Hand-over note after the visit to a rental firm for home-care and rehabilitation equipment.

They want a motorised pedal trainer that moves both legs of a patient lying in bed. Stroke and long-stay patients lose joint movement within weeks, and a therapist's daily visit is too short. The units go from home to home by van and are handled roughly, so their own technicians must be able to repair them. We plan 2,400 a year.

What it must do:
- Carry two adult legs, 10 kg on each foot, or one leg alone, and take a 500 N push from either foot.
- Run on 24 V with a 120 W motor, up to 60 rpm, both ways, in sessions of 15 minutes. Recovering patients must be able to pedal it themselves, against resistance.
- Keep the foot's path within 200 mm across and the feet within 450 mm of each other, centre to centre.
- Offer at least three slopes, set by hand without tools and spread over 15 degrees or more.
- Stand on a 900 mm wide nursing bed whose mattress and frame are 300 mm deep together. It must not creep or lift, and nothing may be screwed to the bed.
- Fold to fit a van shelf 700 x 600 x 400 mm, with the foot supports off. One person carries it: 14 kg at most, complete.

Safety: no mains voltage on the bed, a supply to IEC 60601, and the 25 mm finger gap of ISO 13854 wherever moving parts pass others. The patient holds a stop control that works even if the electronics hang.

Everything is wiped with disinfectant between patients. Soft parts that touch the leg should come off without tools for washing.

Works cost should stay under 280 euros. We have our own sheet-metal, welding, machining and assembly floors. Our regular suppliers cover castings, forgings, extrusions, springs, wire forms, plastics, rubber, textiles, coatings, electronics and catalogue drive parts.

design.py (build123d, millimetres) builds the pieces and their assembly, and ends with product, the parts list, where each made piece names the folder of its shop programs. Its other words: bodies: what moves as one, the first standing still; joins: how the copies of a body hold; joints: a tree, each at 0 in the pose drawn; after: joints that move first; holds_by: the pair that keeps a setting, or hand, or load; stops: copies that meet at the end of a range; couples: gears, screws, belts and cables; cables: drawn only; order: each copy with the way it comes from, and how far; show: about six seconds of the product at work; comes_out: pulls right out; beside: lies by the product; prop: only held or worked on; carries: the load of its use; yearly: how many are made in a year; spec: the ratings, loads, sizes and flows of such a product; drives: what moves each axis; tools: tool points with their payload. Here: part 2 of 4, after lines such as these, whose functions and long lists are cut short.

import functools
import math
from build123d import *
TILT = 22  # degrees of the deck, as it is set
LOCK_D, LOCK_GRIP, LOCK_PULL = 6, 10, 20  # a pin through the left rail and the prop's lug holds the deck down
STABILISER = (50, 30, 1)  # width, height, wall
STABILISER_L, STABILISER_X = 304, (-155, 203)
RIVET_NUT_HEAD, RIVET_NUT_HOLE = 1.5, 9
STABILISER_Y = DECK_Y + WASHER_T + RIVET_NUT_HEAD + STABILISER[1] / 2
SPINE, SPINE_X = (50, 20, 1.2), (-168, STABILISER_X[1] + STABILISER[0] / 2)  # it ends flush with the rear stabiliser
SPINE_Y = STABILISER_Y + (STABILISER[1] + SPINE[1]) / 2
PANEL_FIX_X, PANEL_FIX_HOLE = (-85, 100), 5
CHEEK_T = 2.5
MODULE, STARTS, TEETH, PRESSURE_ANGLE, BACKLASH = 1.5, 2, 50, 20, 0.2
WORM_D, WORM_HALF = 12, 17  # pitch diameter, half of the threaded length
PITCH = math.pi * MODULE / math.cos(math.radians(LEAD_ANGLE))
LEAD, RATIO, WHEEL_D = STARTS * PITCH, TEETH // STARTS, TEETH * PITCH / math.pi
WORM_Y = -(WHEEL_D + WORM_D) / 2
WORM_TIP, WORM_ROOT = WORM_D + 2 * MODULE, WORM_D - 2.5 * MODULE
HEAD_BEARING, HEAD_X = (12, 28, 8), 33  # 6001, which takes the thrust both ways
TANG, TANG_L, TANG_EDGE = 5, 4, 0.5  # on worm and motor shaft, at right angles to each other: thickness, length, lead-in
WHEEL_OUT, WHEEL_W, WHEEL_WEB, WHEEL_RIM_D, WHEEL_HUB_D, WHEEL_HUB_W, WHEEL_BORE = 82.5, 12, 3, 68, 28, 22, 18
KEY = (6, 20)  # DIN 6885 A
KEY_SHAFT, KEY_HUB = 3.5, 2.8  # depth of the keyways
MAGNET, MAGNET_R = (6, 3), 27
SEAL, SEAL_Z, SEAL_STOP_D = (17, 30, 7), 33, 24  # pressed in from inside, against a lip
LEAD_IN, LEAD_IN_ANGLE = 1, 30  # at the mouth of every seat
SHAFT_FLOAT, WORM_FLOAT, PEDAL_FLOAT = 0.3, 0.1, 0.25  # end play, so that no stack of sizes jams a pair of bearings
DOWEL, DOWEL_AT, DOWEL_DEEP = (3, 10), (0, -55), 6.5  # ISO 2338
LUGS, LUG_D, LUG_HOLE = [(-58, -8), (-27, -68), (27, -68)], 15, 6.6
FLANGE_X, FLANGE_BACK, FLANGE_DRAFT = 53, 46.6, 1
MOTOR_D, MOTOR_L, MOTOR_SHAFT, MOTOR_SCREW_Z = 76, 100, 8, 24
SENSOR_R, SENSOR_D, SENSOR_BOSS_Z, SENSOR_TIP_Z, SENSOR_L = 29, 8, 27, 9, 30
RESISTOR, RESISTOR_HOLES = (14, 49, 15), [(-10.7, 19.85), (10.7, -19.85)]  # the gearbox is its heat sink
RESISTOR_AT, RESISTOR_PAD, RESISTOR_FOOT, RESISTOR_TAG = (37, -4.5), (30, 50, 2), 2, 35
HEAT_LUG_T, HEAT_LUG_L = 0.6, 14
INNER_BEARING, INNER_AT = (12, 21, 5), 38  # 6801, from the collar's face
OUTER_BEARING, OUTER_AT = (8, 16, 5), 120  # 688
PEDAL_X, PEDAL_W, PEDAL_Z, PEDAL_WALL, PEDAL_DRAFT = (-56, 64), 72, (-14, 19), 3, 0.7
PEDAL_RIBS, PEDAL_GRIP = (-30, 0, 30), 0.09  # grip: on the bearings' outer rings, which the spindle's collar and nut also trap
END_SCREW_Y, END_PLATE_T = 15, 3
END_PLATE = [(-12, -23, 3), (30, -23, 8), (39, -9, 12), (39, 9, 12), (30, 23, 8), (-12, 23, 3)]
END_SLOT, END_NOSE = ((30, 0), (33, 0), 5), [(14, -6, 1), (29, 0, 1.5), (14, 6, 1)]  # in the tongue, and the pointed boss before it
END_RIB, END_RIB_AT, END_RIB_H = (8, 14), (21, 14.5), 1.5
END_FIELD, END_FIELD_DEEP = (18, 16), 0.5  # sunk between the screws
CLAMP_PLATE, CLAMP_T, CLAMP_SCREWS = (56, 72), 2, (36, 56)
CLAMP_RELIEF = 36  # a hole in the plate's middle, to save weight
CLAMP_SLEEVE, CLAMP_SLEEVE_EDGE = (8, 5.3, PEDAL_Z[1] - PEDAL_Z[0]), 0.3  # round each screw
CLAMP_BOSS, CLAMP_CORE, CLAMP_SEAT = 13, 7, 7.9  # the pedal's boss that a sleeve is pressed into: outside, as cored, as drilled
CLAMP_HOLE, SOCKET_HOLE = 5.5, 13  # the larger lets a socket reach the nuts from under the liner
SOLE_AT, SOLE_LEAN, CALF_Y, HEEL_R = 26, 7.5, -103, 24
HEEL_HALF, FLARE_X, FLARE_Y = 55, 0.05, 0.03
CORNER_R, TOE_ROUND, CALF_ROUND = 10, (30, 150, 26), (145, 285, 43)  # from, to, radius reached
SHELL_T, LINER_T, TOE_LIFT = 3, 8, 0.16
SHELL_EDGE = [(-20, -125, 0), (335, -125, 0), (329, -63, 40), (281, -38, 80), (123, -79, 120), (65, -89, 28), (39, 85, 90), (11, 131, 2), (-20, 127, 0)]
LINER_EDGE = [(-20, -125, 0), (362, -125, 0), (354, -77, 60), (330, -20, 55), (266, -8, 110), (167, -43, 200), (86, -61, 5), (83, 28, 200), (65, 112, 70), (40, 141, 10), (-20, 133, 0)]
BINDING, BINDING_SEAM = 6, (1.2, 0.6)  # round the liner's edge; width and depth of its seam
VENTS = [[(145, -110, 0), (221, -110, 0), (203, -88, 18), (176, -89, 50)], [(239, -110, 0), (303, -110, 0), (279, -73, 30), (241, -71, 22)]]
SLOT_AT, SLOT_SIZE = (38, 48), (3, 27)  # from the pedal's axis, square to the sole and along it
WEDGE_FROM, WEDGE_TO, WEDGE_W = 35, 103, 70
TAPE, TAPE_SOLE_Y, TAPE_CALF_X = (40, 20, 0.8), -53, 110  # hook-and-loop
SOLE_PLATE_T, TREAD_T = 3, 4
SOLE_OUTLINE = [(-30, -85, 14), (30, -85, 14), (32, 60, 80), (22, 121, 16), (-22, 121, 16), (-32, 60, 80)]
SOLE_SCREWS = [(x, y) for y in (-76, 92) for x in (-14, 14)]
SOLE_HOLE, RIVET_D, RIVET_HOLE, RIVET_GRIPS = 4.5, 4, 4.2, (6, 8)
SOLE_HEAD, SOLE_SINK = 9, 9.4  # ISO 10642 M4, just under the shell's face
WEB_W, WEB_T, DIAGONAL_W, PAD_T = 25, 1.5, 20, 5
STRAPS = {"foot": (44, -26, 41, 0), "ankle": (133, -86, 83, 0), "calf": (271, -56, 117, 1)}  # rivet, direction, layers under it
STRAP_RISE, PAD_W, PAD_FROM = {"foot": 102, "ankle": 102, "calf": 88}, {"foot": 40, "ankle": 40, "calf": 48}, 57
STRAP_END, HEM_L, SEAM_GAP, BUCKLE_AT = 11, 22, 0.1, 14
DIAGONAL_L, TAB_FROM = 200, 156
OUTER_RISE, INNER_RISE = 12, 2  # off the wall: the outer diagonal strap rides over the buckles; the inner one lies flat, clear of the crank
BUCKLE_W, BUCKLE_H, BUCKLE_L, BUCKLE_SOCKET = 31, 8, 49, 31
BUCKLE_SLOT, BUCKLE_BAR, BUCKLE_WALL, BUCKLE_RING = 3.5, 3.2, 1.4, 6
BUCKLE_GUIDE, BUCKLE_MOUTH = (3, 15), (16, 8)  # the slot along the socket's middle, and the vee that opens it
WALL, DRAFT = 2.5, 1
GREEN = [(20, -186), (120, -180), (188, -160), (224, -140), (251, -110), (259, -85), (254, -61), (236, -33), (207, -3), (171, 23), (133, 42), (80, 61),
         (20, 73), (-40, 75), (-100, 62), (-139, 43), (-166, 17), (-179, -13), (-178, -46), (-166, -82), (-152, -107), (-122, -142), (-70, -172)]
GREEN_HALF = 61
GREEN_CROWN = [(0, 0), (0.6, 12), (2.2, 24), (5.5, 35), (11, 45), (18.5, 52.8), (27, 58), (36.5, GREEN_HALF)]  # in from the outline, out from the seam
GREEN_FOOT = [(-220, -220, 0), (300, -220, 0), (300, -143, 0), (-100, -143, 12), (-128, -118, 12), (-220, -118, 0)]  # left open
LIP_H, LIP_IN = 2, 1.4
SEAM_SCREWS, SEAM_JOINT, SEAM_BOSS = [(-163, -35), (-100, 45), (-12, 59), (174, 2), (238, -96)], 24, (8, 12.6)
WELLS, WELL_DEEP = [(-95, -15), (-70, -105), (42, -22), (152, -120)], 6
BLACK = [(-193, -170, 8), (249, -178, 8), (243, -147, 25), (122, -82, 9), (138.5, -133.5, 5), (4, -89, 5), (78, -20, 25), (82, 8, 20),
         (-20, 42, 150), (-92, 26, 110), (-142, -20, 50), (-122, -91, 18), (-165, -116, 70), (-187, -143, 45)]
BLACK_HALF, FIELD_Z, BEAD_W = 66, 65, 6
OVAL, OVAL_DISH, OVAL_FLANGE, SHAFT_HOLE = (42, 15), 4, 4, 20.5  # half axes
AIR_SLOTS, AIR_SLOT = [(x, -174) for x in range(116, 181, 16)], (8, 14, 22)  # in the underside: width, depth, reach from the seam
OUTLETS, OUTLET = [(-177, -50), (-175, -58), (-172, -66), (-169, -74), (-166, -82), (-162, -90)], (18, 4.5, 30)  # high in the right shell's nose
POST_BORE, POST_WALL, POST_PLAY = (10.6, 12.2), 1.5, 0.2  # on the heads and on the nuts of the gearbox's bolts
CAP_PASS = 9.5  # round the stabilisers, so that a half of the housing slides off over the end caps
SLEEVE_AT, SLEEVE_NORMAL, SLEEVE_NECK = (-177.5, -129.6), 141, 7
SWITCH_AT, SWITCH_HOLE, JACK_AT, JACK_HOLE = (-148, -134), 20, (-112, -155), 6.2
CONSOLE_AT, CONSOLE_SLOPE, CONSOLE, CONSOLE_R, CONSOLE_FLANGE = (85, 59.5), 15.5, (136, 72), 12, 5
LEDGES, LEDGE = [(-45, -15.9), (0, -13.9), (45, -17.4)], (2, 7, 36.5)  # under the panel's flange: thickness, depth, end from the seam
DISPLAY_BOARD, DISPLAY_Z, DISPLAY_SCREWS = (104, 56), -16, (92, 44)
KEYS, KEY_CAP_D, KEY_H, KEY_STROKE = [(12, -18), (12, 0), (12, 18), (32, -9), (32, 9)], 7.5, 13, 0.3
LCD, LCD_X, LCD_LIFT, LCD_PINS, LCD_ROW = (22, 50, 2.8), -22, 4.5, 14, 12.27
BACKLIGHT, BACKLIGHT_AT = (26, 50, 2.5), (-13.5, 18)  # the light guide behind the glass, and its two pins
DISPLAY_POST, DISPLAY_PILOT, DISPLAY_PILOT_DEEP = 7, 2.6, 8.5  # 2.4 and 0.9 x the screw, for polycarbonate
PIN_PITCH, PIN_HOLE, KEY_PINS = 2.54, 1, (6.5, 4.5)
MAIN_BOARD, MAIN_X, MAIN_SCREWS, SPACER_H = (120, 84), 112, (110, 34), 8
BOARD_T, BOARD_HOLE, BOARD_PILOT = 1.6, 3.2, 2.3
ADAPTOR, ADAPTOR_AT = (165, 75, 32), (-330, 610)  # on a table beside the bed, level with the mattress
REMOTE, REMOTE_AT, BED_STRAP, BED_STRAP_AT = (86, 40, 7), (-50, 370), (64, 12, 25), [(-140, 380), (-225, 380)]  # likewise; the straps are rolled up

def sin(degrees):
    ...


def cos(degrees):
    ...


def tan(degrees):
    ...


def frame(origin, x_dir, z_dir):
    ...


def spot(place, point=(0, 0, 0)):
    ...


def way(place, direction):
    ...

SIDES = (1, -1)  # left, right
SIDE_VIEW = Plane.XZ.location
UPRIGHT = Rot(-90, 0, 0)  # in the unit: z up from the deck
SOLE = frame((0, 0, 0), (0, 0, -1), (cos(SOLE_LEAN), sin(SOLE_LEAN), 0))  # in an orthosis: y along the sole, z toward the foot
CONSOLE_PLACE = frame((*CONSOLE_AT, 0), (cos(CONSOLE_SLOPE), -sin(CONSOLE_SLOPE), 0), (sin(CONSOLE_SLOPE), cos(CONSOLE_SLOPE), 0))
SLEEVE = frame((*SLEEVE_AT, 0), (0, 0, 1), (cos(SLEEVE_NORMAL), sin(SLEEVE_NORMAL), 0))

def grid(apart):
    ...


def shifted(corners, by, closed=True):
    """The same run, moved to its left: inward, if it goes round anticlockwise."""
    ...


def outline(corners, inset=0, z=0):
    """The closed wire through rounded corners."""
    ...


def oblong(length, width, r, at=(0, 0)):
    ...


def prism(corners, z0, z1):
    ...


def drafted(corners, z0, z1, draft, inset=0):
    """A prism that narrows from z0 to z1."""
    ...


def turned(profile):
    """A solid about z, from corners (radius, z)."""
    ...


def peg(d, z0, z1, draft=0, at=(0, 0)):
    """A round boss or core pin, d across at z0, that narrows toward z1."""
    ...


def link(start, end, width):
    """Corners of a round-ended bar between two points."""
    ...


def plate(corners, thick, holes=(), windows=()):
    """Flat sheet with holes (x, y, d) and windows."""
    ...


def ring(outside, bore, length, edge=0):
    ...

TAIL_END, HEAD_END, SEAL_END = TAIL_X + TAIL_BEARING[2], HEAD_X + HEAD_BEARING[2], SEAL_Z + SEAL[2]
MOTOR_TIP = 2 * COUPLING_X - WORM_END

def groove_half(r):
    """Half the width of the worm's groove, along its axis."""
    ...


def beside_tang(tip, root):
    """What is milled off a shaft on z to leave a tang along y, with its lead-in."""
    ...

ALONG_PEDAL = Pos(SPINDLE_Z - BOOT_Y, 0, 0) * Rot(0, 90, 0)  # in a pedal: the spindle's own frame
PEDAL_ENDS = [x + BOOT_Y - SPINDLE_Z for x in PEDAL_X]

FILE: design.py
def pedal_cores():
    """The two slides: the bearing seats, the bore between them and the holes for the end plate's screws."""
    (start, end), floor, inner, outer = PEDAL_ENDS, INNER_AT + INNER_BEARING[2] + PEDAL_FLOAT, (INNER_BEARING[1] - PEDAL_GRIP) / 2, (OUTER_BEARING[1] - PEDAL_GRIP) / 2
    meet = OUTER_AT - 2
    first = turned([(0, start - 1), (inner, start - 1), (inner, floor), (8.5, floor), (7, floor + 12), (6.3, meet), (0, meet)])
    second = turned([(0, meet), (6.3, meet), (6.4, OUTER_AT), (outer, OUTER_AT), (outer, OUTER_AT + OUTER_BEARING[2]), (outer + 0.5, end + 1), (0, end + 1)])
    return [ALONG_PEDAL * first], [ALONG_PEDAL * core for core in (second, *[peg(3.9, end + 1, end - 14.5, 0.5, (0, side * END_SCREW_Y)) for side in SIDES])]


def pedal_moulding():
    """An open cage round the spindle's barrel, with a boss for each clamp screw; x runs outward, z toward the foot."""
    (start, end), (x0, x1) = PEDAL_ENDS, PEDAL_X
    walls = [x0 + PEDAL_WALL - 1.2, *PEDAL_RIBS, x1 - PEDAL_WALL + 1.2]
    with BuildPart() as pedal:
        for z in PEDAL_Z:
            add(drafted(oblong(x1 - x0, PEDAL_W, 6, ((x0 + x1) / 2, 0)), 0, z, PEDAL_DRAFT))
        for a, b in zip(walls, walls[1:]):
            add([drafted(oblong(b - a - 2.4, PEDAL_W - 2 * PEDAL_WALL, 3, ((a + b) / 2, 0)), 0, z, -PEDAL_DRAFT) for z in PEDAL_Z], mode=Mode.SUBTRACT)
        add(ALONG_PEDAL * turned([(0, start), (13.5, start), (13.5, start + 8), (9.8, start + 20), (9.2, OUTER_AT - 8), (10.8, OUTER_AT - 2), (11, end), (0, end)]))
        add([ALONG_PEDAL * peg(9, end, end - 16.5, 0, (0, side * END_SCREW_Y)) for side in SIDES])
        add([core for slide in pedal_cores() for core in slide], mode=Mode.SUBTRACT)
        add([peg(CLAMP_BOSS, 0, z, PEDAL_DRAFT, at) for at in grid(CLAMP_SCREWS) for z in PEDAL_Z])
        add([peg(CLAMP_CORE, 0, z, -PEDAL_DRAFT, at) for at in grid(CLAMP_SCREWS) for z in PEDAL_Z], mode=Mode.SUBTRACT)
    return pedal.part


def make_pedal():
    """The cored bosses are drilled straight, so that they grip the sleeves from end to end."""
    with BuildPart() as pedal:
        add(pedal_moulding())
        with Locations(*grid(CLAMP_SCREWS)):
            Hole(CLAMP_SEAT / 2)
    return pedal.part


def make_clamp_sleeve():
    """It locates the orthosis on the pedal, and takes the screw's pull between the two plates, so that the plastic does not creep."""
    with BuildPart() as sleeve:
        add(ring(*CLAMP_SLEEVE))
        chamfer(sleeve.edges().filter_by(GeomType.CIRCLE).group_by(Axis.Z)[-1].sort_by(SortBy.RADIUS)[-1], CLAMP_SLEEVE_EDGE)
    return sleeve.part


def make_pedal_end_plate():
    """Closes the outer bearing, and keeps the orthosis from sliding off sideways."""
    with BuildPart() as cover:
        add(drafted(END_PLATE, 0, END_PLATE_T, 2))
        ribs = [oblong(*END_RIB, 2.5, (END_RIB_AT[0], side * END_RIB_AT[1])) for side in SIDES]
        add([drafted(shape, END_PLATE_T, END_PLATE_T + END_RIB_H, 25) for shape in (*ribs, END_NOSE)])
        add([drafted(link(*END_SLOT), END_PLATE_T, 0, 2), drafted(oblong(*END_FIELD, 2), END_PLATE_T, END_PLATE_T - END_FIELD_DEEP, 10)], mode=Mode.SUBTRACT)
        add(turned([(OUTER_BEARING[1] / 2 - 1.4, 0), (OUTER_BEARING[1] / 2 - 1.3, -2.5), (OUTER_BEARING[1] / 2 + 0.1, -2.5), (OUTER_BEARING[1] / 2 + 0.3, 0)]))
        add([peg(5.3, 0, END_PLATE_T, 1, (0, side * END_SCREW_Y)) for side in SIDES], mode=Mode.SUBTRACT)
    return cover.part


CLAMP_OUTLINE = oblong(*CLAMP_PLATE, 6)
CLAMP_HOLES = [(*at, CLAMP_HOLE) for at in grid(CLAMP_SCREWS)]
CLAMP_PLATE_HOLES = CLAMP_HOLES + [(0, 0, CLAMP_RELIEF)]
SOLE_PLATE_HOLES = [(*at, SOLE_HOLE) for at in SOLE_SCREWS] + CLAMP_HOLES
TREAD_HOLES = [(*at, SOLE_HOLE) for at in SOLE_SCREWS] + [(*at, SOCKET_HOLE) for at in grid(CLAMP_SCREWS)]


def make_clamp_plate():
    return plate(CLAMP_OUTLINE, CLAMP_T, CLAMP_PLATE_HOLES)


def make_sole_plate():
    return plate(SOLE_OUTLINE, SOLE_PLATE_T, SOLE_PLATE_HOLES)


def make_tread():
    return plate(shifted(SOLE_OUTLINE, -1), TREAD_T, TREAD_HOLES)


# ---------------------------------------------------------------- orthoses
def half_width(x, y):
    """Both side walls are flat, and open toward knee and toes."""
    return HEEL_HALF + FLARE_X * (x - SOLE_AT) + FLARE_Y * (y - CALF_Y)


def on_wall(x, y, side, heading):
    """A frame on a side wall: x along the heading, y out of the wall."""
    normal = Vector(-FLARE_X, -FLARE_Y, side)
    along = Vector(cos(heading), sin(heading), side * (FLARE_X * cos(heading) + FLARE_Y * sin(heading)))
    return frame((x, y, side * half_width(x, y)), along, along.cross(normal))


def toe_lift(along):
    """How far the wedge lifts the liner off the sole."""
    run = along - WEDGE_FROM + 40
    return TOE_LIFT * (max(run, 0) ** 2 / 80 if run < 40 else run - 20)


@functools.cache
def trough(inset, lifted=False):
    """The room bounded by sole, heel, calf and both side walls, that far inside the shell's skin; it runs on past toes and knee."""
    def corner(at, start, end, r):
        t = min(max((at - start) / (end - start), 0), 1)
        return CORNER_R + (r - CORNER_R) * t * t * (3 - 2 * t)

    up, along = Vector(cos(SOLE_LEAN), sin(SOLE_LEAN)), Vector(-sin(SOLE_LEAN), cos(SOLE_LEAN))
    heel = Vector((SOLE_AT + HEEL_R - (CALF_Y + HEEL_R) * up.Y) / up.X, CALF_Y + HEEL_R)
    steps = [4, 9, 16, 26, 40, *range(60, 341, 20)]
    stations = [(up * (SOLE_AT + lifted * toe_lift(a)) + along * a, up, corner(a, *TOE_ROUND)) for a in (heel.dot(along) + s for s in steps[-3::-1])]
    stations += [(heel - n * HEEL_R, n, CORNER_R) for n in (up.rotate(Axis.Z, (90 - SOLE_LEAN) * k / 8) for k in range(9))]
    stations += [(Vector(heel.X + s, CALF_Y), Vector(0, 1), corner(heel.X + s, *CALF_ROUND)) for s in steps]
    first, last = stations[0][0] + up * 380, stations[-1][0] + Vector(0, 345)
    sections = []
    for k, (point, n, r) in enumerate(stations):
        point, r, far = point + n * inset, max(r - inset, 4), first + (last - first) * (k / (len(stations) - 1))
        lean = math.degrees(math.atan(FLARE_X * n.X + FLARE_Y * n.Y))
        flat = half_width(point.X, point.Y) - inset + r * tan(lean) - r / cos(lean)
        left = [point + n * (r - r * cos(a)) + Vector(0, 0, flat + r * sin(a)) for a in (0, 45, 90 - lean)] + [far + Vector(0, 0, half_width(far.X, far.Y) - inset)]
        right = [Vector(p.X, p.Y, -p.Z) for p in left]
        sections.append(Wire([Edge.make_line(right[0], left[0]), Edge.make_three_point_arc(*left[:3]), Edge.make_line(left[2], left[3]), Edge.make_line(left[3], right[3]),
                              Edge.make_line(right[3], right[2]), Edge.make_three_point_arc(*right[2::-1])]))
    return Solid.make_loft(sections)


SLOT_POINT = tuple(Vector(*SLOT_AT).rotate(Axis.Z, SOLE_LEAN))[:2]


def strap_slot(side):
    return Rot(0, 0, SOLE_LEAN) * drafted(oblong(*SLOT_SIZE, 1.2, SLOT_AT), side * 48, side * 100, -0.6, 0.1)


def shell_holes():
    """Drilled after moulding: (at, along, d, depth)."""
    walls = [on_wall(x, y, side, 0) for x, y, _, _ in STRAPS.values() for side in SIDES]
    return ([(spot(wall, (0, 1, 0)), way(wall, (0, -1, 0)), RIVET_HOLE, SHELL_T + 4) for wall in walls]
            + [(spot(SOLE, (*at, SOLE_AT - 1)), way(SOLE, (0, 0, 1)), d, SHELL_T + 1 + d / 2) for *at, d in TREAD_HOLES if d == SOCKET_HOLE])


def shell_sinks():
    """Drilled and countersunk from inside, so that no head stands under the heel."""
    return [(spot(SOLE, (*at, SOLE_AT + SHELL_T)), way(SOLE, (0, 0, -1)), SOLE_HOLE, SHELL_T + 3) for at in SOLE_SCREWS]


def orthosis_moulding():
    with BuildPart() as shell:
        add(trough(0))
        add(prism(SHELL_EDGE, -90, 90), mode=Mode.INTERSECT)
        add(trough(SHELL_T), mode=Mode.SUBTRACT)
        add([prism(vent, -90, 90) for vent in VENTS], mode=Mode.SUBTRACT)
        add([strap_slot(side) for side in SIDES], mode=Mode.SUBTRACT)
    return shell.part


def make_orthosis_shell():
    with BuildPart() as shell:
        add(orthosis_moulding())
        add([Solid.make_cylinder(d / 2, depth, Plane(at, z_dir=along)) for at, along, d, depth in shell_holes() + shell_sinks()], mode=Mode.SUBTRACT)
        add([Solid.make_cone(SOLE_SINK / 2 + 0.5, 0, SOLE_SINK / 2 + 0.5, Plane(at - along / 2, z_dir=along)) for at, along, _, _ in shell_sinks()], mode=Mode.SUBTRACT)
    return shell.part


TAPE_PLACES = [SOLE * Pos(0, TAPE_SOLE_Y, SOLE_AT + SHELL_T), Pos(TAPE_CALF_X, CALF_Y + SHELL_T, 0) * UPRIGHT]


def make_liner():
    """It lifts off two patches of hook-and-loop tape, which lie in shallow dents."""
    wide, deep = BINDING_SEAM
    with BuildPart() as seam:
        add(prism(shifted(LINER_EDGE, BINDING), -90, 90))
        add([prism(shifted(LINER_EDGE, BINDING + wide), -90, 90), trough(SHELL_T + deep, True)], mode=Mode.SUBTRACT)
    with BuildPart() as liner:
        add(trough(SHELL_T, True))
        add(prism(LINER_EDGE, -90, 90), mode=Mode.INTERSECT)
        add(trough(SHELL_T + LINER_T, True), mode=Mode.SUBTRACT)
        add(seam.part, mode=Mode.SUBTRACT)
        add([place * drafted(oblong(*TAPE[:2], 2), -1, 2 * TAPE[2], 65, -6) for place in TAPE_PLACES], mode=Mode.SUBTRACT)
    return liner.part


WEDGE = [(WEDGE_FROM, 0), (WEDGE_TO, 0), (WEDGE_TO, toe_lift(WEDGE_TO)), (WEDGE_FROM, toe_lift(WEDGE_FROM))]


def make_toe_wedge():
    with BuildPart() as wedge:
        with BuildSketch(Plane.YZ):
            Polygon(*WEDGE, align=None)
        extrude(amount=WEDGE_W / 2, both=True)
    return wedge.part


def band(path, width, thick, rivet=False):
    """Webbing or foam along a run of corners in XY, with a rivet's hole at x = 0."""
    with BuildPart() as part:
        with BuildSketch():
            add(Face(outline(shifted(path, -thick / 2, False) + shifted(path, thick / 2, False)[::-1])))
        extrude(amount=width / 2, both=True)
        if rivet:
            add(Solid.make_cylinder(RIVET_HOLE / 2, 4 * thick, Plane((0, path[0][1] - thick, 0), z_dir=(0, 1, 0))), mode=Mode.SUBTRACT)
    return part.part


def strap_wall(name):
    """In a strap's plane: the wall that its buckle lies on, with x along the strap."""
    x, y, heading, layers = STRAPS[name]
    along, across = FLARE_X * cos(heading) + FLARE_Y * sin(heading), FLARE_X * sin(heading) - FLARE_Y * cos(heading)
    return Location((0, half_width(x, y) + layers * WEB_T + abs(across) * WEB_W / 2, 0), (0, 0, math.degrees(math.atan(along))))


def laid(name, side, corners):
    """Corners on either wall, in the strap's plane."""
    points = [spot(strap_wall(name), (x, y, 0)) for x, y, _ in corners]
    return [(point.X, side * point.Y, r) for point, (_, _, r) in zip(points, corners)]


def strap_place(name, side):
    """In an orthosis: x up the strap, y toward the buckle's side."""
    x, y, heading, _ = STRAPS[name]
    along = Vector(cos(heading), sin(heading))
    return frame((x, y, 0), along, along.cross(Vector(0, 0, side)))


LOOP_R, FOLD_R = 4, 1.5 * WEB_T  # of webbing round the socket's bar, and the tightest that it takes
LOWER, UPPER = WEB_T / 2, 1.5 * WEB_T + SEAM_GAP  # the middle of two layers on a wall
BUCKLE_Y, BUCKLE_END = 5.25, BUCKLE_AT + BUCKLE_L
TAIL_TURN = BUCKLE_AT + BUCKLE_BAR + 2.5
TAIL_PATH = [(-STRAP_END, LOWER, 0), (TAIL_TURN, LOWER, LOOP_R), (TAIL_TURN, LOWER + 2 * LOOP_R, LOOP_R), (BUCKLE_AT - 1.5, LOWER + 2 * LOOP_R, LOOP_R),
             (BUCKLE_AT - 8, UPPER, LOOP_R), (-STRAP_END, UPPER, 0)]
FOLD_X, FOLD_TOP = LOWER - STRAP_END, LOWER + 2 * FOLD_R
FOLD_CREST = FOLD_X + FOLD_R * (1 + tan(22.5))
HEM = [(HEM_L, UPPER, 0), (FOLD_CREST + FOLD_TOP - UPPER, UPPER, FOLD_R), (FOLD_CREST, FOLD_TOP, FOLD_R), (FOLD_X, FOLD_TOP, FOLD_R), (FOLD_X, LOWER, FOLD_R)]  # box-stitched
RUNG, OUTER_SLOT, RUNG_TOP = BUCKLE_BAR + BUCKLE_SLOT, BUCKLE_END - BUCKLE_BAR - BUCKLE_SLOT / 2, BUCKLE_Y + 4.6
LADDER = [(OUTER_SLOT - RUNG, LOWER, FOLD_R), (OUTER_SLOT - RUNG, RUNG_TOP, RUNG / 2), (OUTER_SLOT, RUNG_TOP, RUNG / 2), (OUTER_SLOT, UPPER, FOLD_R)]


def arch(name):
    """Over the leg, from one wall to the other."""
    crown, leg = 0.62 * strap_wall(name).position.Y, [(PAD_FROM, LOWER, 0), (BUCKLE_END + 7, LOWER, 14)]
    return [*laid(name, -1, leg), (STRAP_RISE[name], -crown, 30), (STRAP_RISE[name], crown, 30), *laid(name, 1, leg[::-1])]


def strap_path(name):
    """From its hem on the inner rivet over the leg, up through the ladder lock, round its middle bar and out under its end bar; the tail lies back over the pad."""
    run = arch(name)
    tail = shifted(run, LOWER - UPPER, False)
    tip = ((tail[1][0] + tail[2][0]) / 2, (tail[1][1] + tail[2][1]) / 2, 0)
    return [*laid(name, -1, HEM), *run[1:-1], *laid(name, 1, LADDER), *tail[-2:1:-1], tip]


def pad_path(name):
    return shifted(arch(name), (WEB_T + PAD_T) / 2, False)


def pad_tape(name):
    """Under the crown of a strap: x along it, z toward the leg."""
    return frame((STRAP_RISE[name] - WEB_T / 2, 0, 0), (0, 1, 0), (-1, 0, 0))


def pad(name):
    """It pulls off a patch of hook-and-loop tape, which lies in a shallow dent."""
    with BuildPart() as part:
        add(band(pad_path(name), PAD_W[name], PAD_T))
        add(pad_tape(name) * drafted(oblong(*TAPE[:2], 2), -1, 2 * TAPE[2], 65, -6), mode=Mode.SUBTRACT)
    return part.part


CALF_RIVET = STRAPS["calf"][:2]
DIAGONAL_HEADING = math.degrees(math.atan2(SLOT_POINT[1] - CALF_RIVET[1], SLOT_POINT[0] - CALF_RIVET[0]))
TAB_END = math.dist(SLOT_POINT, CALF_RIVET) - 4
LOOP_PATH = [(12, WEB_T / 2, 0), (0.3, WEB_T / 2, 1.5 * WEB_T), (0.3, -SHELL_T - WEB_T / 2, 1.5 * WEB_T),
             (16, -SHELL_T - WEB_T / 2, 2 * WEB_T + SEAM_GAP / 2), (16, 1.5 * WEB_T + SEAM_GAP, 2 * WEB_T + SEAM_GAP / 2), (3, 1.5 * WEB_T + SEAM_GAP, 0)]


def diagonal_path(rise):
    return [(-STRAP_END, LOWER, 0), (45, LOWER, 60), (TAB_FROM - 12, rise + LOWER, 60), (DIAGONAL_L, rise + LOWER, 0)]


def tab_path(rise):
    over = rise + 1.5 * WEB_T + 2 * TAPE[2]
    return [(TAB_FROM, over, 0), (DIAGONAL_L + 12, over, 20), (TAB_END - 17, 2.5 * WEB_T, 20), (TAB_END, 2.5 * WEB_T, 0)]


def make_foot_strap():
    return band(strap_path("foot"), WEB_W, WEB_T, True)


def make_foot_pad():
    return pad("foot")


def make_ankle_strap():
    return band(strap_path("ankle"), WEB_W, WEB_T, True)


def make_ankle_pad():
    return pad("ankle")


def make_calf_strap():
    return band(strap_path("calf"), WEB_W, WEB_T, True)


def make_calf_pad():
    return pad("calf")


def make_buckle_tail():
    return band(TAIL_PATH, WEB_W, WEB_T, True)


def make_diagonal_strap():
    return band(diagonal_path(OUTER_RISE), DIAGONAL_W, WEB_T, True)


def make_diagonal_tab():
    return band(tab_path(OUTER_RISE), WEB_W, WEB_T)


def make_inner_diagonal_strap():
    return band(diagonal_path(INNER_RISE), DIAGONAL_W, WEB_T, True)


def make_inner_diagonal_tab():
    return band(tab_path(INNER_RISE), WEB_W, WEB_T)


def make_slot_loop():
    return band(LOOP_PATH, WEB_W, WEB_T)


# ---------------------------------------------------------------- housing
def green_section(inset, z):
    """The green outline, that far in."""
    curve = Edge.make_spline([Vector(*p) for p in GREEN], periodic=True)
    marks = [k / 48 for k in range(48)]
    points = [curve.position_at(t) + Vector(0, 0, 1).cross(curve.tangent_at(t)) * inset + Vector(0, 0, z) for t in marks]
    return Wire([Edge.make_spline(points, periodic=True, parameters=[*marks, 1])])


@functools.cache
def green_body(inset=0, past=0):
    """The left half of the green housing as a solid, that far inside its skin; past: how far it runs on beyond the seam."""
    crown = shifted([(d, z, 0) for d, z in GREEN_CROWN], -inset, False)
    rows = [(crown[0][0] - past * tan(DRAFT), -past), *[(d, z) for d, z, _ in crown[1:-1]], (crown[-1][0], GREEN_HALF - inset)]
    return Solid.make_loft([green_section(d, z) for d, z in rows])


def green_band(inset, z0, z1):
    return Solid.make_loft([green_section(inset, z0), green_section(inset - 0.1, z1)], ruled=True)


def console_window(grow, depth=30, past=0):
    """A prism square to the display panel, through its outline; with past, the left half, run on that far beyond the seam."""
    (length, width), lean = CONSOLE, CONSOLE[1] / 2 * tan(2)
    left = [(-length / 2 - past * tan(2), past, 0), (lean - length / 2, -width / 2, CONSOLE_R), (length / 2 - lean, -width / 2, CONSOLE_R), (length / 2 + past * tan(2), past, 0)]
    right = [] if past else [(-x, -y, r) for x, y, r in left[1:3]]
    return prism(shifted(left + right, -grow), -depth, 10)


def oval(grow, z):
    return Wire([Edge.make_ellipse(OVAL[0] + grow, OVAL[1] + grow, Plane.XY.offset(z))])


def green_recesses(side):
    """What the cavity's steel sinks into the outside: wells for the black panel's bosses, and screw recesses on the right."""
    wells = [peg(9, GREEN_HALF + 1, GREEN_HALF - WELL_DEEP, 5, at) for at in WELLS]
    return wells + [peg(10.2, GREEN_HALF, 3 - SEAM_JOINT, 0.55, at) for at in SEAM_SCREWS if side < 0]


def outlets():
    return [drafted(oblong(*OUTLET[:2], 0, at), -1, OUTLET[2], DRAFT) for at in OUTLETS]


def post(at, side):
    """It carries the housing on a bolt of the gearbox, and bears on the cheek."""
    bore, start = POST_BORE[side < 0], SPINE[0] / 2 + CHEEK_T + POST_PLAY
    return peg(bore + 2 * POST_WALL, start, GREEN_HALF, -0.55, at) - [peg(bore, start, GREEN_HALF, 0.5, at), peg(bore + 1, start, start + 2, 30, at)]


def green_half(side):
    """Either half, lying on its seam with the outside up."""
    floor, curve = GREEN_HALF - WELL_DEEP - WALL, green_section(0, 0).edge()
    with BuildPart() as room:
        add(green_body(WALL, LIP_H + 1))
        add([peg(12, floor, GREEN_HALF, -5, at) for at in WELLS], mode=Mode.SUBTRACT)
        add([post(at, side) for at in LUGS], mode=Mode.SUBTRACT)
        ledges = [SIDE_VIEW * drafted(oblong(*LEDGE[:2], 0, (x, top - LEDGE[1] / 2)), GREEN_HALF, LEDGE[2], 0.6, -0.15) for x, top in LEDGES]
        add([CONSOLE_PLACE * ledge for ledge in ledges], mode=Mode.SUBTRACT)
        for at in SEAM_SCREWS:
            wall = curve.closest_points(Vector(*at))[0]
            start, d = side * SEAM_JOINT, SEAM_BOSS[side < 0]
            boss = peg(d, start, GREEN_HALF, -0.55, at) + drafted(link(at, (wall.X, wall.Y), 1.1), max(start, 10) + 4, GREEN_HALF, -0.5)
            add(boss - peg(3.4, start, GREEN_HALF, 0.3, at) if side > 0 else boss, mode=Mode.SUBTRACT)
    with BuildPart() as half:
        add(green_body())
        if side > 0:
            add(green_band(LIP_IN + 0.1, -LIP_H, 0))
        add(room.part, mode=Mode.SUBTRACT)
        if side < 0:
            add(green_band(LIP_IN - 0.1, LIP_H + 0.2, -1), mode=Mode.SUBTRACT)
            add([peg(SEAM_BOSS[1], -SEAM_JOINT, LIP_H + 1, -0.55, at) for at in SEAM_SCREWS])
            add([peg(4.6, -SEAM_JOINT, 0, 1, at) for at in SEAM_SCREWS], mode=Mode.SUBTRACT)
            add(outlets(), mode=Mode.SUBTRACT)
        add(green_recesses(side), mode=Mode.SUBTRACT)
        add([peg(3.3, floor, GREEN_HALF, 1, at) for at in WELLS], mode=Mode.SUBTRACT)
        add(Solid.make_loft([oval(0.7, GREEN_HALF - 4), oval(0.5, GREEN_HALF + 1)]), mode=Mode.SUBTRACT)
        add(drafted(GREEN_FOOT, -10, BLACK_HALF, DRAFT), mode=Mode.SUBTRACT)
        add(CONSOLE_PLACE * console_window(0.2, 30, 12), mode=Mode.SUBTRACT)
    return half.part


def make_left_shell():
    return green_half(1)


def make_right_shell():
    return mirror(green_half(-1), Plane.XY)


@functools.cache
def black_outside(under=0):
    """The left side panel as a solid, that far under its skin: a drafted rim, a rounded bead along its edge and a sunk field."""
    shoulder = BLACK_HALF - 3
    rows = [(-shoulder * tan(DRAFT), 0), (0, shoulder), (0.5, BLACK_HALF - 1.4), (1.5, BLACK_HALF - 0.4), (2.8, BLACK_HALF)]
    with BuildPart() as solid:
        add(Solid.make_loft([outline(BLACK, inset + under, z - under) for inset, z in rows], ruled=True))
        add(Solid.make_loft([outline(BLACK, BEAD_W, FIELD_Z - under), outline(BLACK, BEAD_W - 3, BLACK_HALF + 0.5 - under)], ruled=True), mode=Mode.SUBTRACT)
    return solid.part


def black_recesses(side):
    return [peg(9.6, BLACK_HALF, SPINE[0] / 2 + 3, 0.6, (x, SPINE_Y)) for x in PANEL_FIX_X if side < 0]


def air_slots():
    return [drafted(oblong(*AIR_SLOT[:2], 0, at), -1, AIR_SLOT[2], 2 * DRAFT) for at in AIR_SLOTS]


def black_half(side):
    """Either side panel, lying on its seam with the outside up. Its rim ends on the green shell, or on the other panel."""
    under, beside = FIELD_Z - WALL, SPINE[0] / 2
    with BuildPart() as panel:
        add(black_outside())
        add(drafted(BLACK, -1, under, DRAFT, WALL - (BLACK_HALF - 2) * tan(DRAFT)), mode=Mode.SUBTRACT)
        add(green_body(-0.2, 1) & prism(oblong(600, 260, 0, (0, -30)), -5, 70), mode=Mode.SUBTRACT)
        add([peg(7, under, GREEN_HALF - WELL_DEEP, 2, at) for at in WELLS])
        add([peg(2.3, GREEN_HALF - WELL_DEEP, under + 0.5, 0.5, at) for at in WELLS], mode=Mode.SUBTRACT)
        for at in ((x, SPINE_Y) for x in PANEL_FIX_X):
            if side > 0:
                add(peg(SEAM_BOSS[0] + 0.6, beside, under, -0.6, at))
                add(peg(3.4, beside, under, 0.3, at), mode=Mode.SUBTRACT)
            else:
                add(peg(13, beside, under, -0.6, at))
                add([peg(4.6, beside, beside + 4, 1, at), *black_recesses(side)], mode=Mode.SUBTRACT)
        if side < 0:
            add([peg(SWITCH_HOLE + 0.1, under, BLACK_HALF, 1, SWITCH_AT), peg(JACK_HOLE + 0.1, under, BLACK_HALF, 1, JACK_AT)], mode=Mode.SUBTRACT)
        add([drafted(oblong(STABILISER[0] + CAP_PASS, STABILISER[1] + CAP_PASS, 3, (x, STABILISER_Y)), -1, BLACK_HALF + 1, DRAFT) for x in STABILISER_X], mode=Mode.SUBTRACT)
        add(air_slots(), mode=Mode.SUBTRACT)
        add([Solid.make_loft([oval(0.3, under - 1), oval(0.15, BLACK_HALF)]), SLEEVE * peg(SLEEVE_NECK - 0.4, -6, 3)], mode=Mode.SUBTRACT)
    return panel.part


def make_left_panel():
    return black_half(1)


def make_right_panel():
    return mirror(black_half(-1), Plane.XY)

def shaft_cover_outside():
    top = FIELD_Z + 0.5
    with BuildPart() as solid:
        add(Solid.make_loft([oval(OVAL_FLANGE, GREEN_HALF), oval(OVAL_FLANGE - 0.1, FIELD_Z - WALL)]))
        add(Solid.make_loft([oval(0.1, FIELD_Z - WALL), oval(-0.1, top)]))
        add(Solid.make_loft([oval(-1.8, top), oval(-4, top - OVAL_DISH)]), mode=Mode.SUBTRACT)
    return solid.part


def make_shaft_cover():
    """A dished oval round the crankshaft; its flange lies between shell and side panel."""
    floor = FIELD_Z - OVAL_DISH - 1.3
    with BuildPart() as cover:
        add(shaft_cover_outside())
        add(Solid.make_loft([oval(-1.5, GREEN_HALF), oval(-2.4, floor)]))
        add(peg(SHAFT_HOLE, floor, FIELD_Z, 1), mode=Mode.SUBTRACT)
    return cover.part


@functools.cache
def console_skin(inset):
    """Both halves of the green housing round the display panel, in the panel's frame."""
    with BuildPart() as skin:
        add(green_body(inset))
        add(CONSOLE_PLACE * prism(oblong(CONSOLE[0] + 40, CONSOLE[1] + 24, 0), -45, 10), mode=Mode.INTERSECT)
        mirror(about=Plane.XY)
    return CONSOLE_PLACE.inverse() * skin.part


def console_outside():
    return (console_skin(0) & console_window(0, 40)) + (console_skin(WALL + 0.15) & console_window(CONSOLE_FLANGE, 40))


def make_display_panel():
    """A smoked window, flush with the housing, with a flange between the shells and their ledges, and posts for the display board."""
    with BuildPart() as room:
        add(console_skin(WALL - 0.2) & console_window(-WALL, 42))
        add(console_skin(WALL + 2))
        add([peg(DISPLAY_POST, DISPLAY_Z, 5, -1, at) for at in grid(DISPLAY_SCREWS)], mode=Mode.SUBTRACT)
    with BuildPart() as panel:
        add(console_outside())
        add(room.part, mode=Mode.SUBTRACT)
        add([peg(DISPLAY_PILOT, DISPLAY_Z, DISPLAY_Z + DISPLAY_PILOT_DEEP, 0.5, at) for at in grid(DISPLAY_SCREWS)], mode=Mode.SUBTRACT)
        add([peg(BOARD_HOLE, DISPLAY_Z, DISPLAY_Z + LEAD_IN, 20, at) for at in grid(DISPLAY_SCREWS)], mode=Mode.SUBTRACT)
        add([peg(KEY_CAP_D + 0.9, -8, 2, 1, at) for at in KEYS], mode=Mode.SUBTRACT)
    return panel.part


def make_key_cap():
    """Pressed on a tactile switch's plunger, whose top is at z = 0; its brim keeps it behind the display panel."""
    r = KEY_CAP_D / 2
    with BuildPart() as cap:
        add(turned([(0, 0), (1.72, 0), (1.72, -3.7), (r + 1, -3.7), (r + 1, -2.7), (r, -2.7), (r - 0.1, 3), (r - 0.7, 3.5), (0, 3.6)]))
    return cap.part


def board(size, screws, pins=()):
    return plate(oblong(*size, 2), BOARD_T, [(*at, BOARD_HOLE) for at in grid(screws)] + [(*at, PIN_HOLE) for at in pins])


def make_main_board():
    return board(MAIN_BOARD, MAIN_SCREWS)


LCD_PIN_Y = [(k - (LCD_PINS - 1) / 2) * PIN_PITCH for k in range(LCD_PINS)]
BACKLIGHT_PINS = [(BACKLIGHT_AT[0], BACKLIGHT_AT[1] + side * PIN_PITCH / 2) for side in SIDES]


def make_display_board():
    readout = [(LCD_X + LCD_ROW, y) for y in LCD_PIN_Y] + [(LCD_X + x, y) for x, y in BACKLIGHT_PINS]
    return board(DISPLAY_BOARD, DISPLAY_SCREWS, readout + [(x + a, y + b) for x, y in KEYS for a, b in grid(KEY_PINS)])


# ---------------------------------------------------------------- bought: fasteners
PAN_HEADS = {2.9: (5.5, 2.4), 3: (5.6, 2.4), 4: (8, 3.1), 4.2: (8, 3.5), 4.8: (9.1, 4), 5: (9.5, 3.7), 8: (16, 6)}  # across, high
BUTTON_HEADS = {6: (10.5, 3.3, 4)}  # across, high, key
CAP_HEADS = {5: (8.5, 5, 4), 6: (10, 6, 5)}
LOCK_NUTS = {4: (7, 5, 3.2), 5: (8, 6.2, 4.7), 6: (10, 7, 5.2), 8: (13, 9.2, 6.8)}  # across flats, high, hexagon


def make_pan_screw(d, length, tapping=False):
    across, high = PAN_HEADS[d]
    tip = [(0.1 * d, -length), (d / 2, 0.8 * d - length)] if tapping else [(0.4 * d, -length), (d / 2, 0.1 * d - length)]
    with BuildPart() as screw:
        add(turned([(0, -length), *tip, (d / 2, 0), (across / 2, 0), (across / 2, high), (0, high)]))
        fillet(screw.edges().group_by(Axis.Z)[-1], 0.55 * high)
        for plane in (Plane.XZ, Plane.YZ):
            with BuildSketch(plane):
                Polygon((-0.1 * d, 0.3 * high), (0.1 * d, 0.3 * high), (0.5 * d, high), (-0.5 * d, high), align=None)
            extrude(amount=0.1 * d, both=True, mode=Mode.SUBTRACT)
    return screw.part


def make_socket_screw(d, length, button=False):
    across, high, key = (BUTTON_HEADS if button else CAP_HEADS)[d]
    with BuildPart() as screw:
        add(turned([(0, -length), (0.4 * d, -length), (d / 2, 0.1 * d - length), (d / 2, 0), (across / 2, 0), (across / 2, high), (0, high)]))
        fillet(screw.edges().group_by(Axis.Z)[-1], (0.8 if button else 0.1) * high)
        with BuildSketch(Plane.XY.offset(high)):
            RegularPolygon(key / 2, 6, major_radius=False)
        extrude(amount=-0.6 * high, mode=Mode.SUBTRACT)
    return screw.part


def make_sunk_screw(d, length):
    with BuildPart() as screw:
        add(turned([(0, -length), (0.4 * d, -length), (d / 2, 0.1 * d - length), (d / 2, (d - SOLE_HEAD) / 2), (SOLE_HEAD / 2, 0), (0, 0)]))
        with BuildSketch():
            RegularPolygon(1.25, 6, major_radius=False)
        extrude(amount=-1.5, mode=Mode.SUBTRACT)
    return screw.part


def make_dowel():
    with BuildPart() as dowel:
        add(peg(DOWEL[0], 0, DOWEL[1]))
        chamfer(dowel.edges().filter_by(GeomType.CIRCLE), 0.3)
    return dowel.part


LOCK_EYE_Z, LOCK_RING, LOCK_WIRE = 7, 20, 1.5


def make_lock_pin():
    """Its shoulder lies on z = 0; a sprung ball behind the lug keeps it in."""
    r, tip = LOCK_D / 2, -LOCK_GRIP - 7
    with BuildPart() as pin:
        add(turned([(0, tip), (r - 1, tip), (r, tip + 1), (r, 0), (5, 0), (5, 2), (r, 2), (r, 9), (r - 1, 10), (0, 10)]))
        with Locations((0, 0, LOCK_EYE_Z)):
            Cylinder(1.25, LOCK_D, rotation=(0, 90, 0), mode=Mode.SUBTRACT)
        with Locations((r - 1.2, 0, -LOCK_GRIP - 1.25)):  # the ball, pressed in as it passes the holes
            Sphere(1.25)
    return pin.part


def make_lock_pin_ring():
    with BuildPart() as key_ring:
        with Locations((0, 0, LOCK_EYE_Z + (LOCK_RING - LOCK_WIRE) / 2 - 0.1)):
            Torus((LOCK_RING - LOCK_WIRE) / 2, LOCK_WIRE / 2, rotation=(90, 0, 0))
    return key_ring.part


def make_nut(d, flats, high, collar=None):
    """collar: (diameter, from, to) of a flange or a nylon insert's rim."""
    with BuildPart() as nut:
        with BuildSketch():
            RegularPolygon(flats / 2, 6, major_radius=False)
        extrude(amount=high)
        if collar:
            add(peg(*collar))
        add(peg(d, 0, 2 * high), mode=Mode.SUBTRACT)
    return nut.part


def make_lock_nut(d):
    flats, high, hexagon = LOCK_NUTS[d]
    return make_nut(d, flats, hexagon, (flats - 0.5, hexagon, high))


def make_rivet(grip):
    head = lambda z, side: [(3.5, z), (3.1, z + side * 1.2), (1.9, z + side * 2.1), (0, z + side * 2.4)]
    with BuildPart() as rivet:
        add(turned([*head(-grip, -1)[::-1], (RIVET_D / 2, -grip), (RIVET_D / 2, 0), *head(0, 1)]))
    return rivet.part


def make_rivet_nut():
    r = RIVET_NUT_HOLE / 2
    with BuildPart() as nut:
        add(turned([(3.6, RIVET_NUT_HEAD), (6.5, RIVET_NUT_HEAD), (6.5, 0), (r, 0), (r, -14), (3, -14), (3, -7.5), (3.6, -7.5)]))
    return nut.part


def make_circlip(groove):
    inner = groove[0] / 2
    with BuildPart() as clip:
        with BuildSketch():
            with Locations((0, 0.5)):
                Circle(inner + 1.8)
            with Locations((0, -inner - 0.5)):
                RectangleRounded(10, 5, 1)
            Circle(inner, mode=Mode.SUBTRACT)
            Rectangle(3.3, 3 * inner, align=(Align.CENTER, Align.MAX), mode=Mode.SUBTRACT)
            with Locations(*[(side * 3.3, -inner - 1.4) for side in SIDES]):
                Circle(0.85, mode=Mode.SUBTRACT)
        extrude(amount=1)
    return clip.part


def make_key():
    with BuildPart() as key:
        with BuildSketch():
            SlotOverall(KEY[1], KEY[0])
        extrude(amount=KEY[0])
        chamfer(key.edges().group_by(Axis.Z)[0] + key.edges().group_by(Axis.Z)[-1], 0.3)
    return key.part


# ---------------------------------------------------------------- bought: drive parts
def make_inner_ring(bearing):
    bore, outside, width = bearing
    return ring(bore + 0.32 * (outside - bore), bore, width, 0.15)


def make_outer_ring(bearing):
    """With its balls, between two seals that stand back from the faces."""
    bore, outside, width = bearing
    lip, race, r = bore / 2 + 0.16 * (outside - bore) + 0.1, bore / 2 + 0.36 * (outside - bore), outside / 2
    with BuildPart() as outer:
        add(turned([(lip, 0.4), (race, 0.4), (race, 0), (r - 0.3, 0), (r, 0.3), (r, width - 0.3), (r - 0.3, width), (race, width), (race, width - 0.4), (lip, width - 0.4)]))
    return outer.part


def make_shaft_seal():
    """The air side lies on z = 0."""
    r, out, wide = SEAL[0] / 2, SEAL[1] / 2, SEAL[2]
    with BuildPart() as seal:
        add(turned([(out - 0.5, 0), (out, 0.7), (out, wide - 0.7), (out - 0.5, wide), (out - 1.8, wide), (out - 1.8, 2), (r + 2.1, 2), (r + 2.5, wide - 0.8),
                    (r + 1.6, wide - 0.4), (r, 5), (r + 1.4, 2), (r + 1.5, 0)]))
    return seal.part


def wheel_gap(z):
    """A section through a gap about +x: what the worm's thread sweeps there while the wheel turns past it."""
    def flank(radius, side):
        def reach(turn):
            across = -WORM_Y - radius * cos(turn)
            middle = WHEEL_D / 2 * math.radians(turn) - radius * sin(turn) + LEAD * math.atan2(z, across) / math.tau
            return side * middle + (PITCH + BACKLASH) / 2 - groove_half(math.hypot(across, z))

        return Vector(radius, 0, z).rotate(Axis.Z, side * math.degrees(2 * max(reach(k / 2) for k in range(-44, 45)) / WHEEL_D))

    root, out = -WORM_Y - math.sqrt((WORM_TIP / 2 + MODULE / 4) ** 2 - z ** 2), WHEEL_OUT / 2 + 0.2
    up, down = ([flank(radius, side) for radius in (root, (root + out) / 2, out)] for side in (-1, 1))
    return Wire([Edge.make_three_point_arc(*up), Edge.make_line(up[2], down[2]), Edge.make_three_point_arc(*down[::-1]), Edge.make_line(down[0], up[0])])


def make_worm_wheel():
    """Throated, so that each tooth bears on the worm along a line; the middle of a tooth lies on +x."""
    bore, hub, web, rim = WHEEL_BORE / 2, WHEEL_HUB_W / 2, WHEEL_WEB / 2, WHEEL_W / 2
    face = [(bore, hub - 0.5), (bore + 0.5, hub), (WHEEL_HUB_D / 2, hub), (WHEEL_HUB_D / 2 + 1, web), (WHEEL_RIM_D / 2 - 1, web), (WHEEL_RIM_D / 2, rim), (WHEEL_OUT / 2, rim)]
    gap = Solid.make_loft([wheel_gap((rim + 0.2) * k / 4) for k in range(-4, 5)])
    with BuildPart() as wheel:
        add(turned(face + [(r, -z) for r, z in face[::-1]]))
        Torus(-WORM_Y, WORM_D / 2 - MODULE, mode=Mode.SUBTRACT)
        with PolarLocations(0, TEETH, 180 / TEETH):
            add(gap, mode=Mode.SUBTRACT)
        with BuildSketch():
            Rectangle(bore + KEY_HUB, KEY[0], align=(Align.MIN, Align.CENTER))
        extrude(amount=WHEEL_HUB_W, both=True, mode=Mode.SUBTRACT)
    return wheel.part


def make_magnet():
    with BuildPart() as magnet:
        add(peg(MAGNET[0], 0, MAGNET[1]))
    return magnet.part


MOTOR_END, MOTOR_TAP, MOTOR_TAB = FLANGE_X + MOTOR_L, 12, (20, 6)
MOTOR_HOLES = [(0, side * MOTOR_SCREW_Z) for side in SIDES]


def make_motor_stator():
    """Can, end bells and magnets; its spigot keeps the worm's head bearing in its seat."""
    r, nose, shaft = MOTOR_D / 2, HEAD_END + WORM_FLOAT, MOTOR_SHAFT / 2 + 0.03
    with BuildPart() as stator:
        add(turned([(11.5, nose), (HEAD_BEARING[1] / 2 - 0.5, nose), (HEAD_BEARING[1] / 2 - 0.02, nose + 0.5), (HEAD_BEARING[1] / 2 - 0.02, FLANGE_X), (r - 1, FLANGE_X), (r, FLANGE_X + 1),
                    (r, MOTOR_END - 3), (r - 3, MOTOR_END), (0, MOTOR_END), (0, MOTOR_END - 3), (shaft, MOTOR_END - 3), (shaft, MOTOR_END - 14), (24, MOTOR_END - 14),
                    (24, FLANGE_X + 14), (shaft, FLANGE_X + 14), (shaft, FLANGE_X - 1), (11.5, FLANGE_X - 1)]))
        add([peg(5, FLANGE_X, FLANGE_X + MOTOR_TAP, 0, at) for at in MOTOR_HOLES], mode=Mode.SUBTRACT)
        with Locations(*[(-MOTOR_TAB[0], side * 8, MOTOR_END) for side in SIDES]):  # blade terminals
            Box(0.8, 6.3, 2 * MOTOR_TAB[1])
    return stator.part


def make_motor_rotor():
    r, start = MOTOR_SHAFT / 2, MOTOR_TIP
    with BuildPart() as rotor:
        add(turned([(0, start), (r, start), (r, FLANGE_X + 14.2), (23.5, FLANGE_X + 14.2), (23.5, MOTOR_END - 32), (11, MOTOR_END - 30), (11, MOTOR_END - 14.2),
                    (r, MOTOR_END - 14.2), (r, MOTOR_END - 4), (0, MOTOR_END - 4)]))
        add(beside_tang(start, start + TANG_L), mode=Mode.SUBTRACT)
    return rotor.part


def make_hall_sensor():
    with BuildPart() as sensor:
        add(turned([(0, 0), (SENSOR_D / 2, 0), (SENSOR_D / 2, SENSOR_L - 3), (2.5, SENSOR_L - 3), (2, SENSOR_L), (0, SENSOR_L)]))
    return sensor.part


def make_heat_sensor():
    """A thermistor in the barrel of a ring lug, which lies along -x."""
    with BuildPart() as sensor:
        with BuildSketch():
            Circle(4)
            Rectangle(HEAT_LUG_L, 4, align=(Align.MAX, Align.CENTER))
            Circle(2.15, mode=Mode.SUBTRACT)
        extrude(amount=HEAT_LUG_T)
        with Locations((-HEAT_LUG_L, 0)):
            Box(7, 4, 3, align=(Align.MIN, Align.CENTER, Align.MIN))
    return sensor.part


# ---------------------------------------------------------------- bought: buckles and electrics
def make_tape():
    return plate(oblong(*TAPE[:2], 2), TAPE[2])


def make_bed_strap():
    """Rolled up, with its cam buckle outside; it goes round under the bed, and its hooks go in the front tube's holes or the rails' eyes."""
    outside, core, width = BED_STRAP
    with BuildPart() as strap:
        add(ring(outside, core, width))
        with Locations((outside / 2 + 4, 0, 0)):
            Box(12, 34, width + 6, align=(Align.CENTER, Align.CENTER, Align.MIN))
        fillet(strap.edges().group_by(Axis.X)[-1], 2)
    return strap.part


def make_buckle_socket():
    deep = BUCKLE_SOCKET - 1.6 * BUCKLE_BAR - BUCKLE_SLOT  # the pocket for the prongs
    with BuildPart() as socket:
        with BuildSketch():
            with Locations((-BUCKLE_SOCKET / 2, 0)):
                RectangleRounded(BUCKLE_SOCKET, BUCKLE_W, 0.1 * BUCKLE_W)
            for side in SIDES:  # bays where fingers reach the prongs
                with Locations((-BUCKLE_RING - 0.45 * (deep - BUCKLE_RING), side * BUCKLE_W * 0.62)):
                    Ellipse(0.42 * (deep - BUCKLE_RING), 0.27 * BUCKLE_W, mode=Mode.SUBTRACT)
        extrude(amount=BUCKLE_H)
        with BuildSketch(Plane.XZ):
            Polygon((0, 0), (0, BUCKLE_H), (-deep * 0.7, BUCKLE_H), (-BUCKLE_SOCKET, 0.72 * BUCKLE_H), (-BUCKLE_SOCKET, 0.28 * BUCKLE_H), (-deep * 0.7, 0), align=None)
        extrude(amount=BUCKLE_W, both=True, mode=Mode.INTERSECT)
        with Locations((-deep / 2, 0, BUCKLE_H / 2)):
            Box(deep, 0.84 * BUCKLE_W, BUCKLE_H - 2 * BUCKLE_WALL, mode=Mode.SUBTRACT)
        with Locations((-BUCKLE_RING - 0.43 * (deep - BUCKLE_RING), 0, BUCKLE_H / 2)):
            Box(0.86 * (deep - BUCKLE_RING), BUCKLE_W + 1, BUCKLE_H - 2 * BUCKLE_WALL, mode=Mode.SUBTRACT)
        with Locations((-BUCKLE_SOCKET + BUCKLE_BAR + BUCKLE_SLOT / 2, 0)):
            Box(BUCKLE_SLOT, WEB_W + 1, 3 * BUCKLE_H, mode=Mode.SUBTRACT)
        with BuildSketch(Plane.XY.offset(BUCKLE_H / 2)):
            with Locations((-2 - BUCKLE_GUIDE[1] / 2, 0)):
                SlotOverall(BUCKLE_GUIDE[1], BUCKLE_GUIDE[0])
            Polygon((0, BUCKLE_MOUTH[0] / 2), (-BUCKLE_MOUTH[1], 0), (0, -BUCKLE_MOUTH[0] / 2), align=None)
        extrude(amount=BUCKLE_H, mode=Mode.SUBTRACT)
    return socket.part


def make_buckle_plug():
    tip, base = BUCKLE_SOCKET - 1.6 * BUCKLE_BAR - BUCKLE_SLOT - 1, BUCKLE_L - BUCKLE_SOCKET
    arm, thick = 0.42 * BUCKLE_W - 0.2, 0.09 * BUCKLE_W
    with BuildPart() as plug:
        with BuildSketch(Plane.XY.offset(BUCKLE_WALL + 0.2)):
            for side in SIDES:  # prongs, each with a shoulder behind the socket's mouth
                with BuildLine():
                    Polyline((1, side * (arm - thick)), (1, side * arm), (-BUCKLE_RING - 0.2, side * arm), (-BUCKLE_RING - 0.2, side * BUCKLE_W / 2))
                    Spline((-BUCKLE_RING - 0.2, side * BUCKLE_W / 2), (-0.5 * (BUCKLE_RING + tip), side * 0.47 * BUCKLE_W), (-tip, side * 0.24 * BUCKLE_W))
                    Polyline((-tip, side * 0.24 * BUCKLE_W), (-tip, side * 0.17 * BUCKLE_W), (-0.5 * (BUCKLE_RING + tip), side * (arm - thick)), (1, side * (arm - thick)))
                make_face()
            with Locations((1 - tip * 0.42, 0)):
                Rectangle(tip * 0.84, 0.12 * BUCKLE_W)
        extrude(amount=BUCKLE_H - 2 * BUCKLE_WALL - 0.4)
        with BuildSketch(Plane.XZ):
            Polygon((0.1, 0), (0.1, BUCKLE_H), (0.2 * base, BUCKLE_H), (base, 0.7 * BUCKLE_H), (base, 0.3 * BUCKLE_H), (0.2 * base, 0), align=None)
        extrude(amount=BUCKLE_W / 2, both=True)
        fillet(plug.edges().group_by(Axis.X)[-1].filter_by(Axis.Z), 0.1 * BUCKLE_W)
        with Locations(*[(base - BUCKLE_BAR - BUCKLE_SLOT / 2 - k * (BUCKLE_BAR + BUCKLE_SLOT), 0) for k in (0, 1)]):
            Box(BUCKLE_SLOT, WEB_W + 1, 3 * BUCKLE_H, mode=Mode.SUBTRACT)
    return plug.part


ROCKER_TABS, JACK_TAGS = [(0, side * 3.5, -20) for side in SIDES], [(0, y, -12.5) for y in (3.6, -5.4)]


def make_rocker_body():
    r = SWITCH_HOLE / 2 - 0.15
    with BuildPart() as body:
        add(turned([(0, 2), (10.5, 2), (11.5, 1), (11.5, 0), (r, 0), (r, -14), (0, -14)]))
        with BuildSketch(Plane.XZ):  # sprung wings behind the panel
            Polygon((r + 0.7, -WALL - 0.05), (-r - 0.7, -WALL - 0.05), (0.2 - r, -13), (r - 0.2, -13), align=None)
        extrude(amount=1.5, both=True)
        add(Solid.make_sphere(8.5), mode=Mode.SUBTRACT)
        with Locations(*[(x, y, z + 2.5) for x, y, z in ROCKER_TABS]):
            Box(4.8, 0.8, 9)
    return body.part


def make_rocker():
    with BuildPart() as rocker:
        Sphere(8.3)
        with BuildSketch(Plane.YZ):
            Polygon((-9, -4), (9, -4), (9, 5), (0, 1.8), (-9, 1.8), align=None)
        extrude(amount=9, both=True, mode=Mode.INTERSECT)
    return rocker.part


def make_jack():
    """Its front seats on the panel's inner face."""
    with BuildPart() as jack:
        with Locations((0, -0.75, -5)):
            Box(9, 10.5, 10)
        add([peg(6, 0, 4.5)])
        add(peg(3.6, -9.5, 4.5), mode=Mode.SUBTRACT)
        with Locations(*[(x, y, z + 1) for x, y, z in JACK_TAGS]):
            Box(1.2, 0.3, 4)
    return jack.part


def make_jack_plug():
    """Angled, moulded on the hand switch's lead, which leaves along x."""
    with BuildPart() as plug:
        add(turned([(0, -14), (1.2, -14), (1.8, -12.5), (1.8, 0), (4, 0), (4, 9), (3, 10), (0, 10)]))
        add(Location((0, 0, 5.5), (0, 90, 0)) * peg(6.5, 0, 18, 3))
    return plug.part


SLEEVE_TAIL = Location((0, 0, 2), (90 + TILT - SLEEVE_NORMAL, 0, 0))
SLEEVE_L, LEAD_D = 22, 4.5


def make_cord_sleeve():
    """Moulded on the supply lead: two flanges grip the housing's wall, and a ribbed tail eases the bend."""
    r = SLEEVE_NECK / 2
    ribs = [(5.4 - 0.07 * z - deep, z + step) for z in range(4, SLEEVE_L, 3) for deep, step in ((0, 0), (1, 0), (1, 1.2), (0, 1.2))]
    with BuildPart() as sleeve:
        add(turned([(0, -WALL - 2.2), (6, -WALL - 2.2), (6, -WALL - 0.1), (r, -WALL - 0.1), (r, 0.1), (6.5, 0.1), (6, 4), (0, 5.5)]))
        add(SLEEVE_TAIL * turned([(0, 1), (5.4, 1), *ribs, (3.6, SLEEVE_L), (0, SLEEVE_L)]))
        add(peg(LEAD_D, -6, 3), mode=Mode.SUBTRACT)
        add(SLEEVE_TAIL * peg(LEAD_D, 0, SLEEVE_L), mode=Mode.SUBTRACT)
    return sleeve.part


def make_brake_resistor():
    width, length, height = RESISTOR
    with BuildPart() as resistor:
        with BuildSketch():
            with Locations(*[(0.6 * x, y) for x, y in RESISTOR_HOLES]):
                Rectangle(15.5, 8.7)
            with Locations(*RESISTOR_HOLES):
                Circle(BOARD_HOLE / 2, mode=Mode.SUBTRACT)
        extrude(amount=RESISTOR_FOOT)
        with Locations((0, 0, height / 2)):
            Box(width, length, height)
            Cylinder(1, 2 * RESISTOR_TAG, rotation=(90, 0, 0))
    return resistor.part


def make_adaptor():
    with BuildPart() as adaptor:
        Box(*ADAPTOR, align=(Align.CENTER, Align.CENTER, Align.MIN))
        fillet(adaptor.edges(), 5)
        with Locations((ADAPTOR[0] / 2, 0, ADAPTOR[2] / 2)):  # IEC C14 inlet
            Box(30, 24, 16, mode=Mode.SUBTRACT)
    return adaptor.part


def make_remote():
    """Start and stop, direction, faster, slower, time and mode."""
    length, width, height = REMOTE
    with BuildPart() as remote:
        with BuildSketch():
            RectangleRounded(length, width, 6)
        extrude(amount=height)
        fillet(remote.edges().group_by(Axis.Z)[-1], 1.5)
        with BuildSketch(Plane.XY.offset(height)):
            with GridLocations(22, 17, 3, 2):
                Circle(5.5)
        extrude(amount=0.8)
    return remote.part


STOP_D, STOP_L, STOP_STROKE = 24, 80, 3


def make_hand_switch():
    """A grip that lies along x, with a bore for its button."""
    r = STOP_D / 2
    with BuildPart() as grip:
        add(Rot(0, 90, 0) * turned([(0, 0), (4, 0), (r - 2, 14), (r, 30), (r, STOP_L), (8.1, STOP_L), (8.1, STOP_L - 8 - STOP_STROKE), (0, STOP_L - 8 - STOP_STROKE)]))
    return grip.part
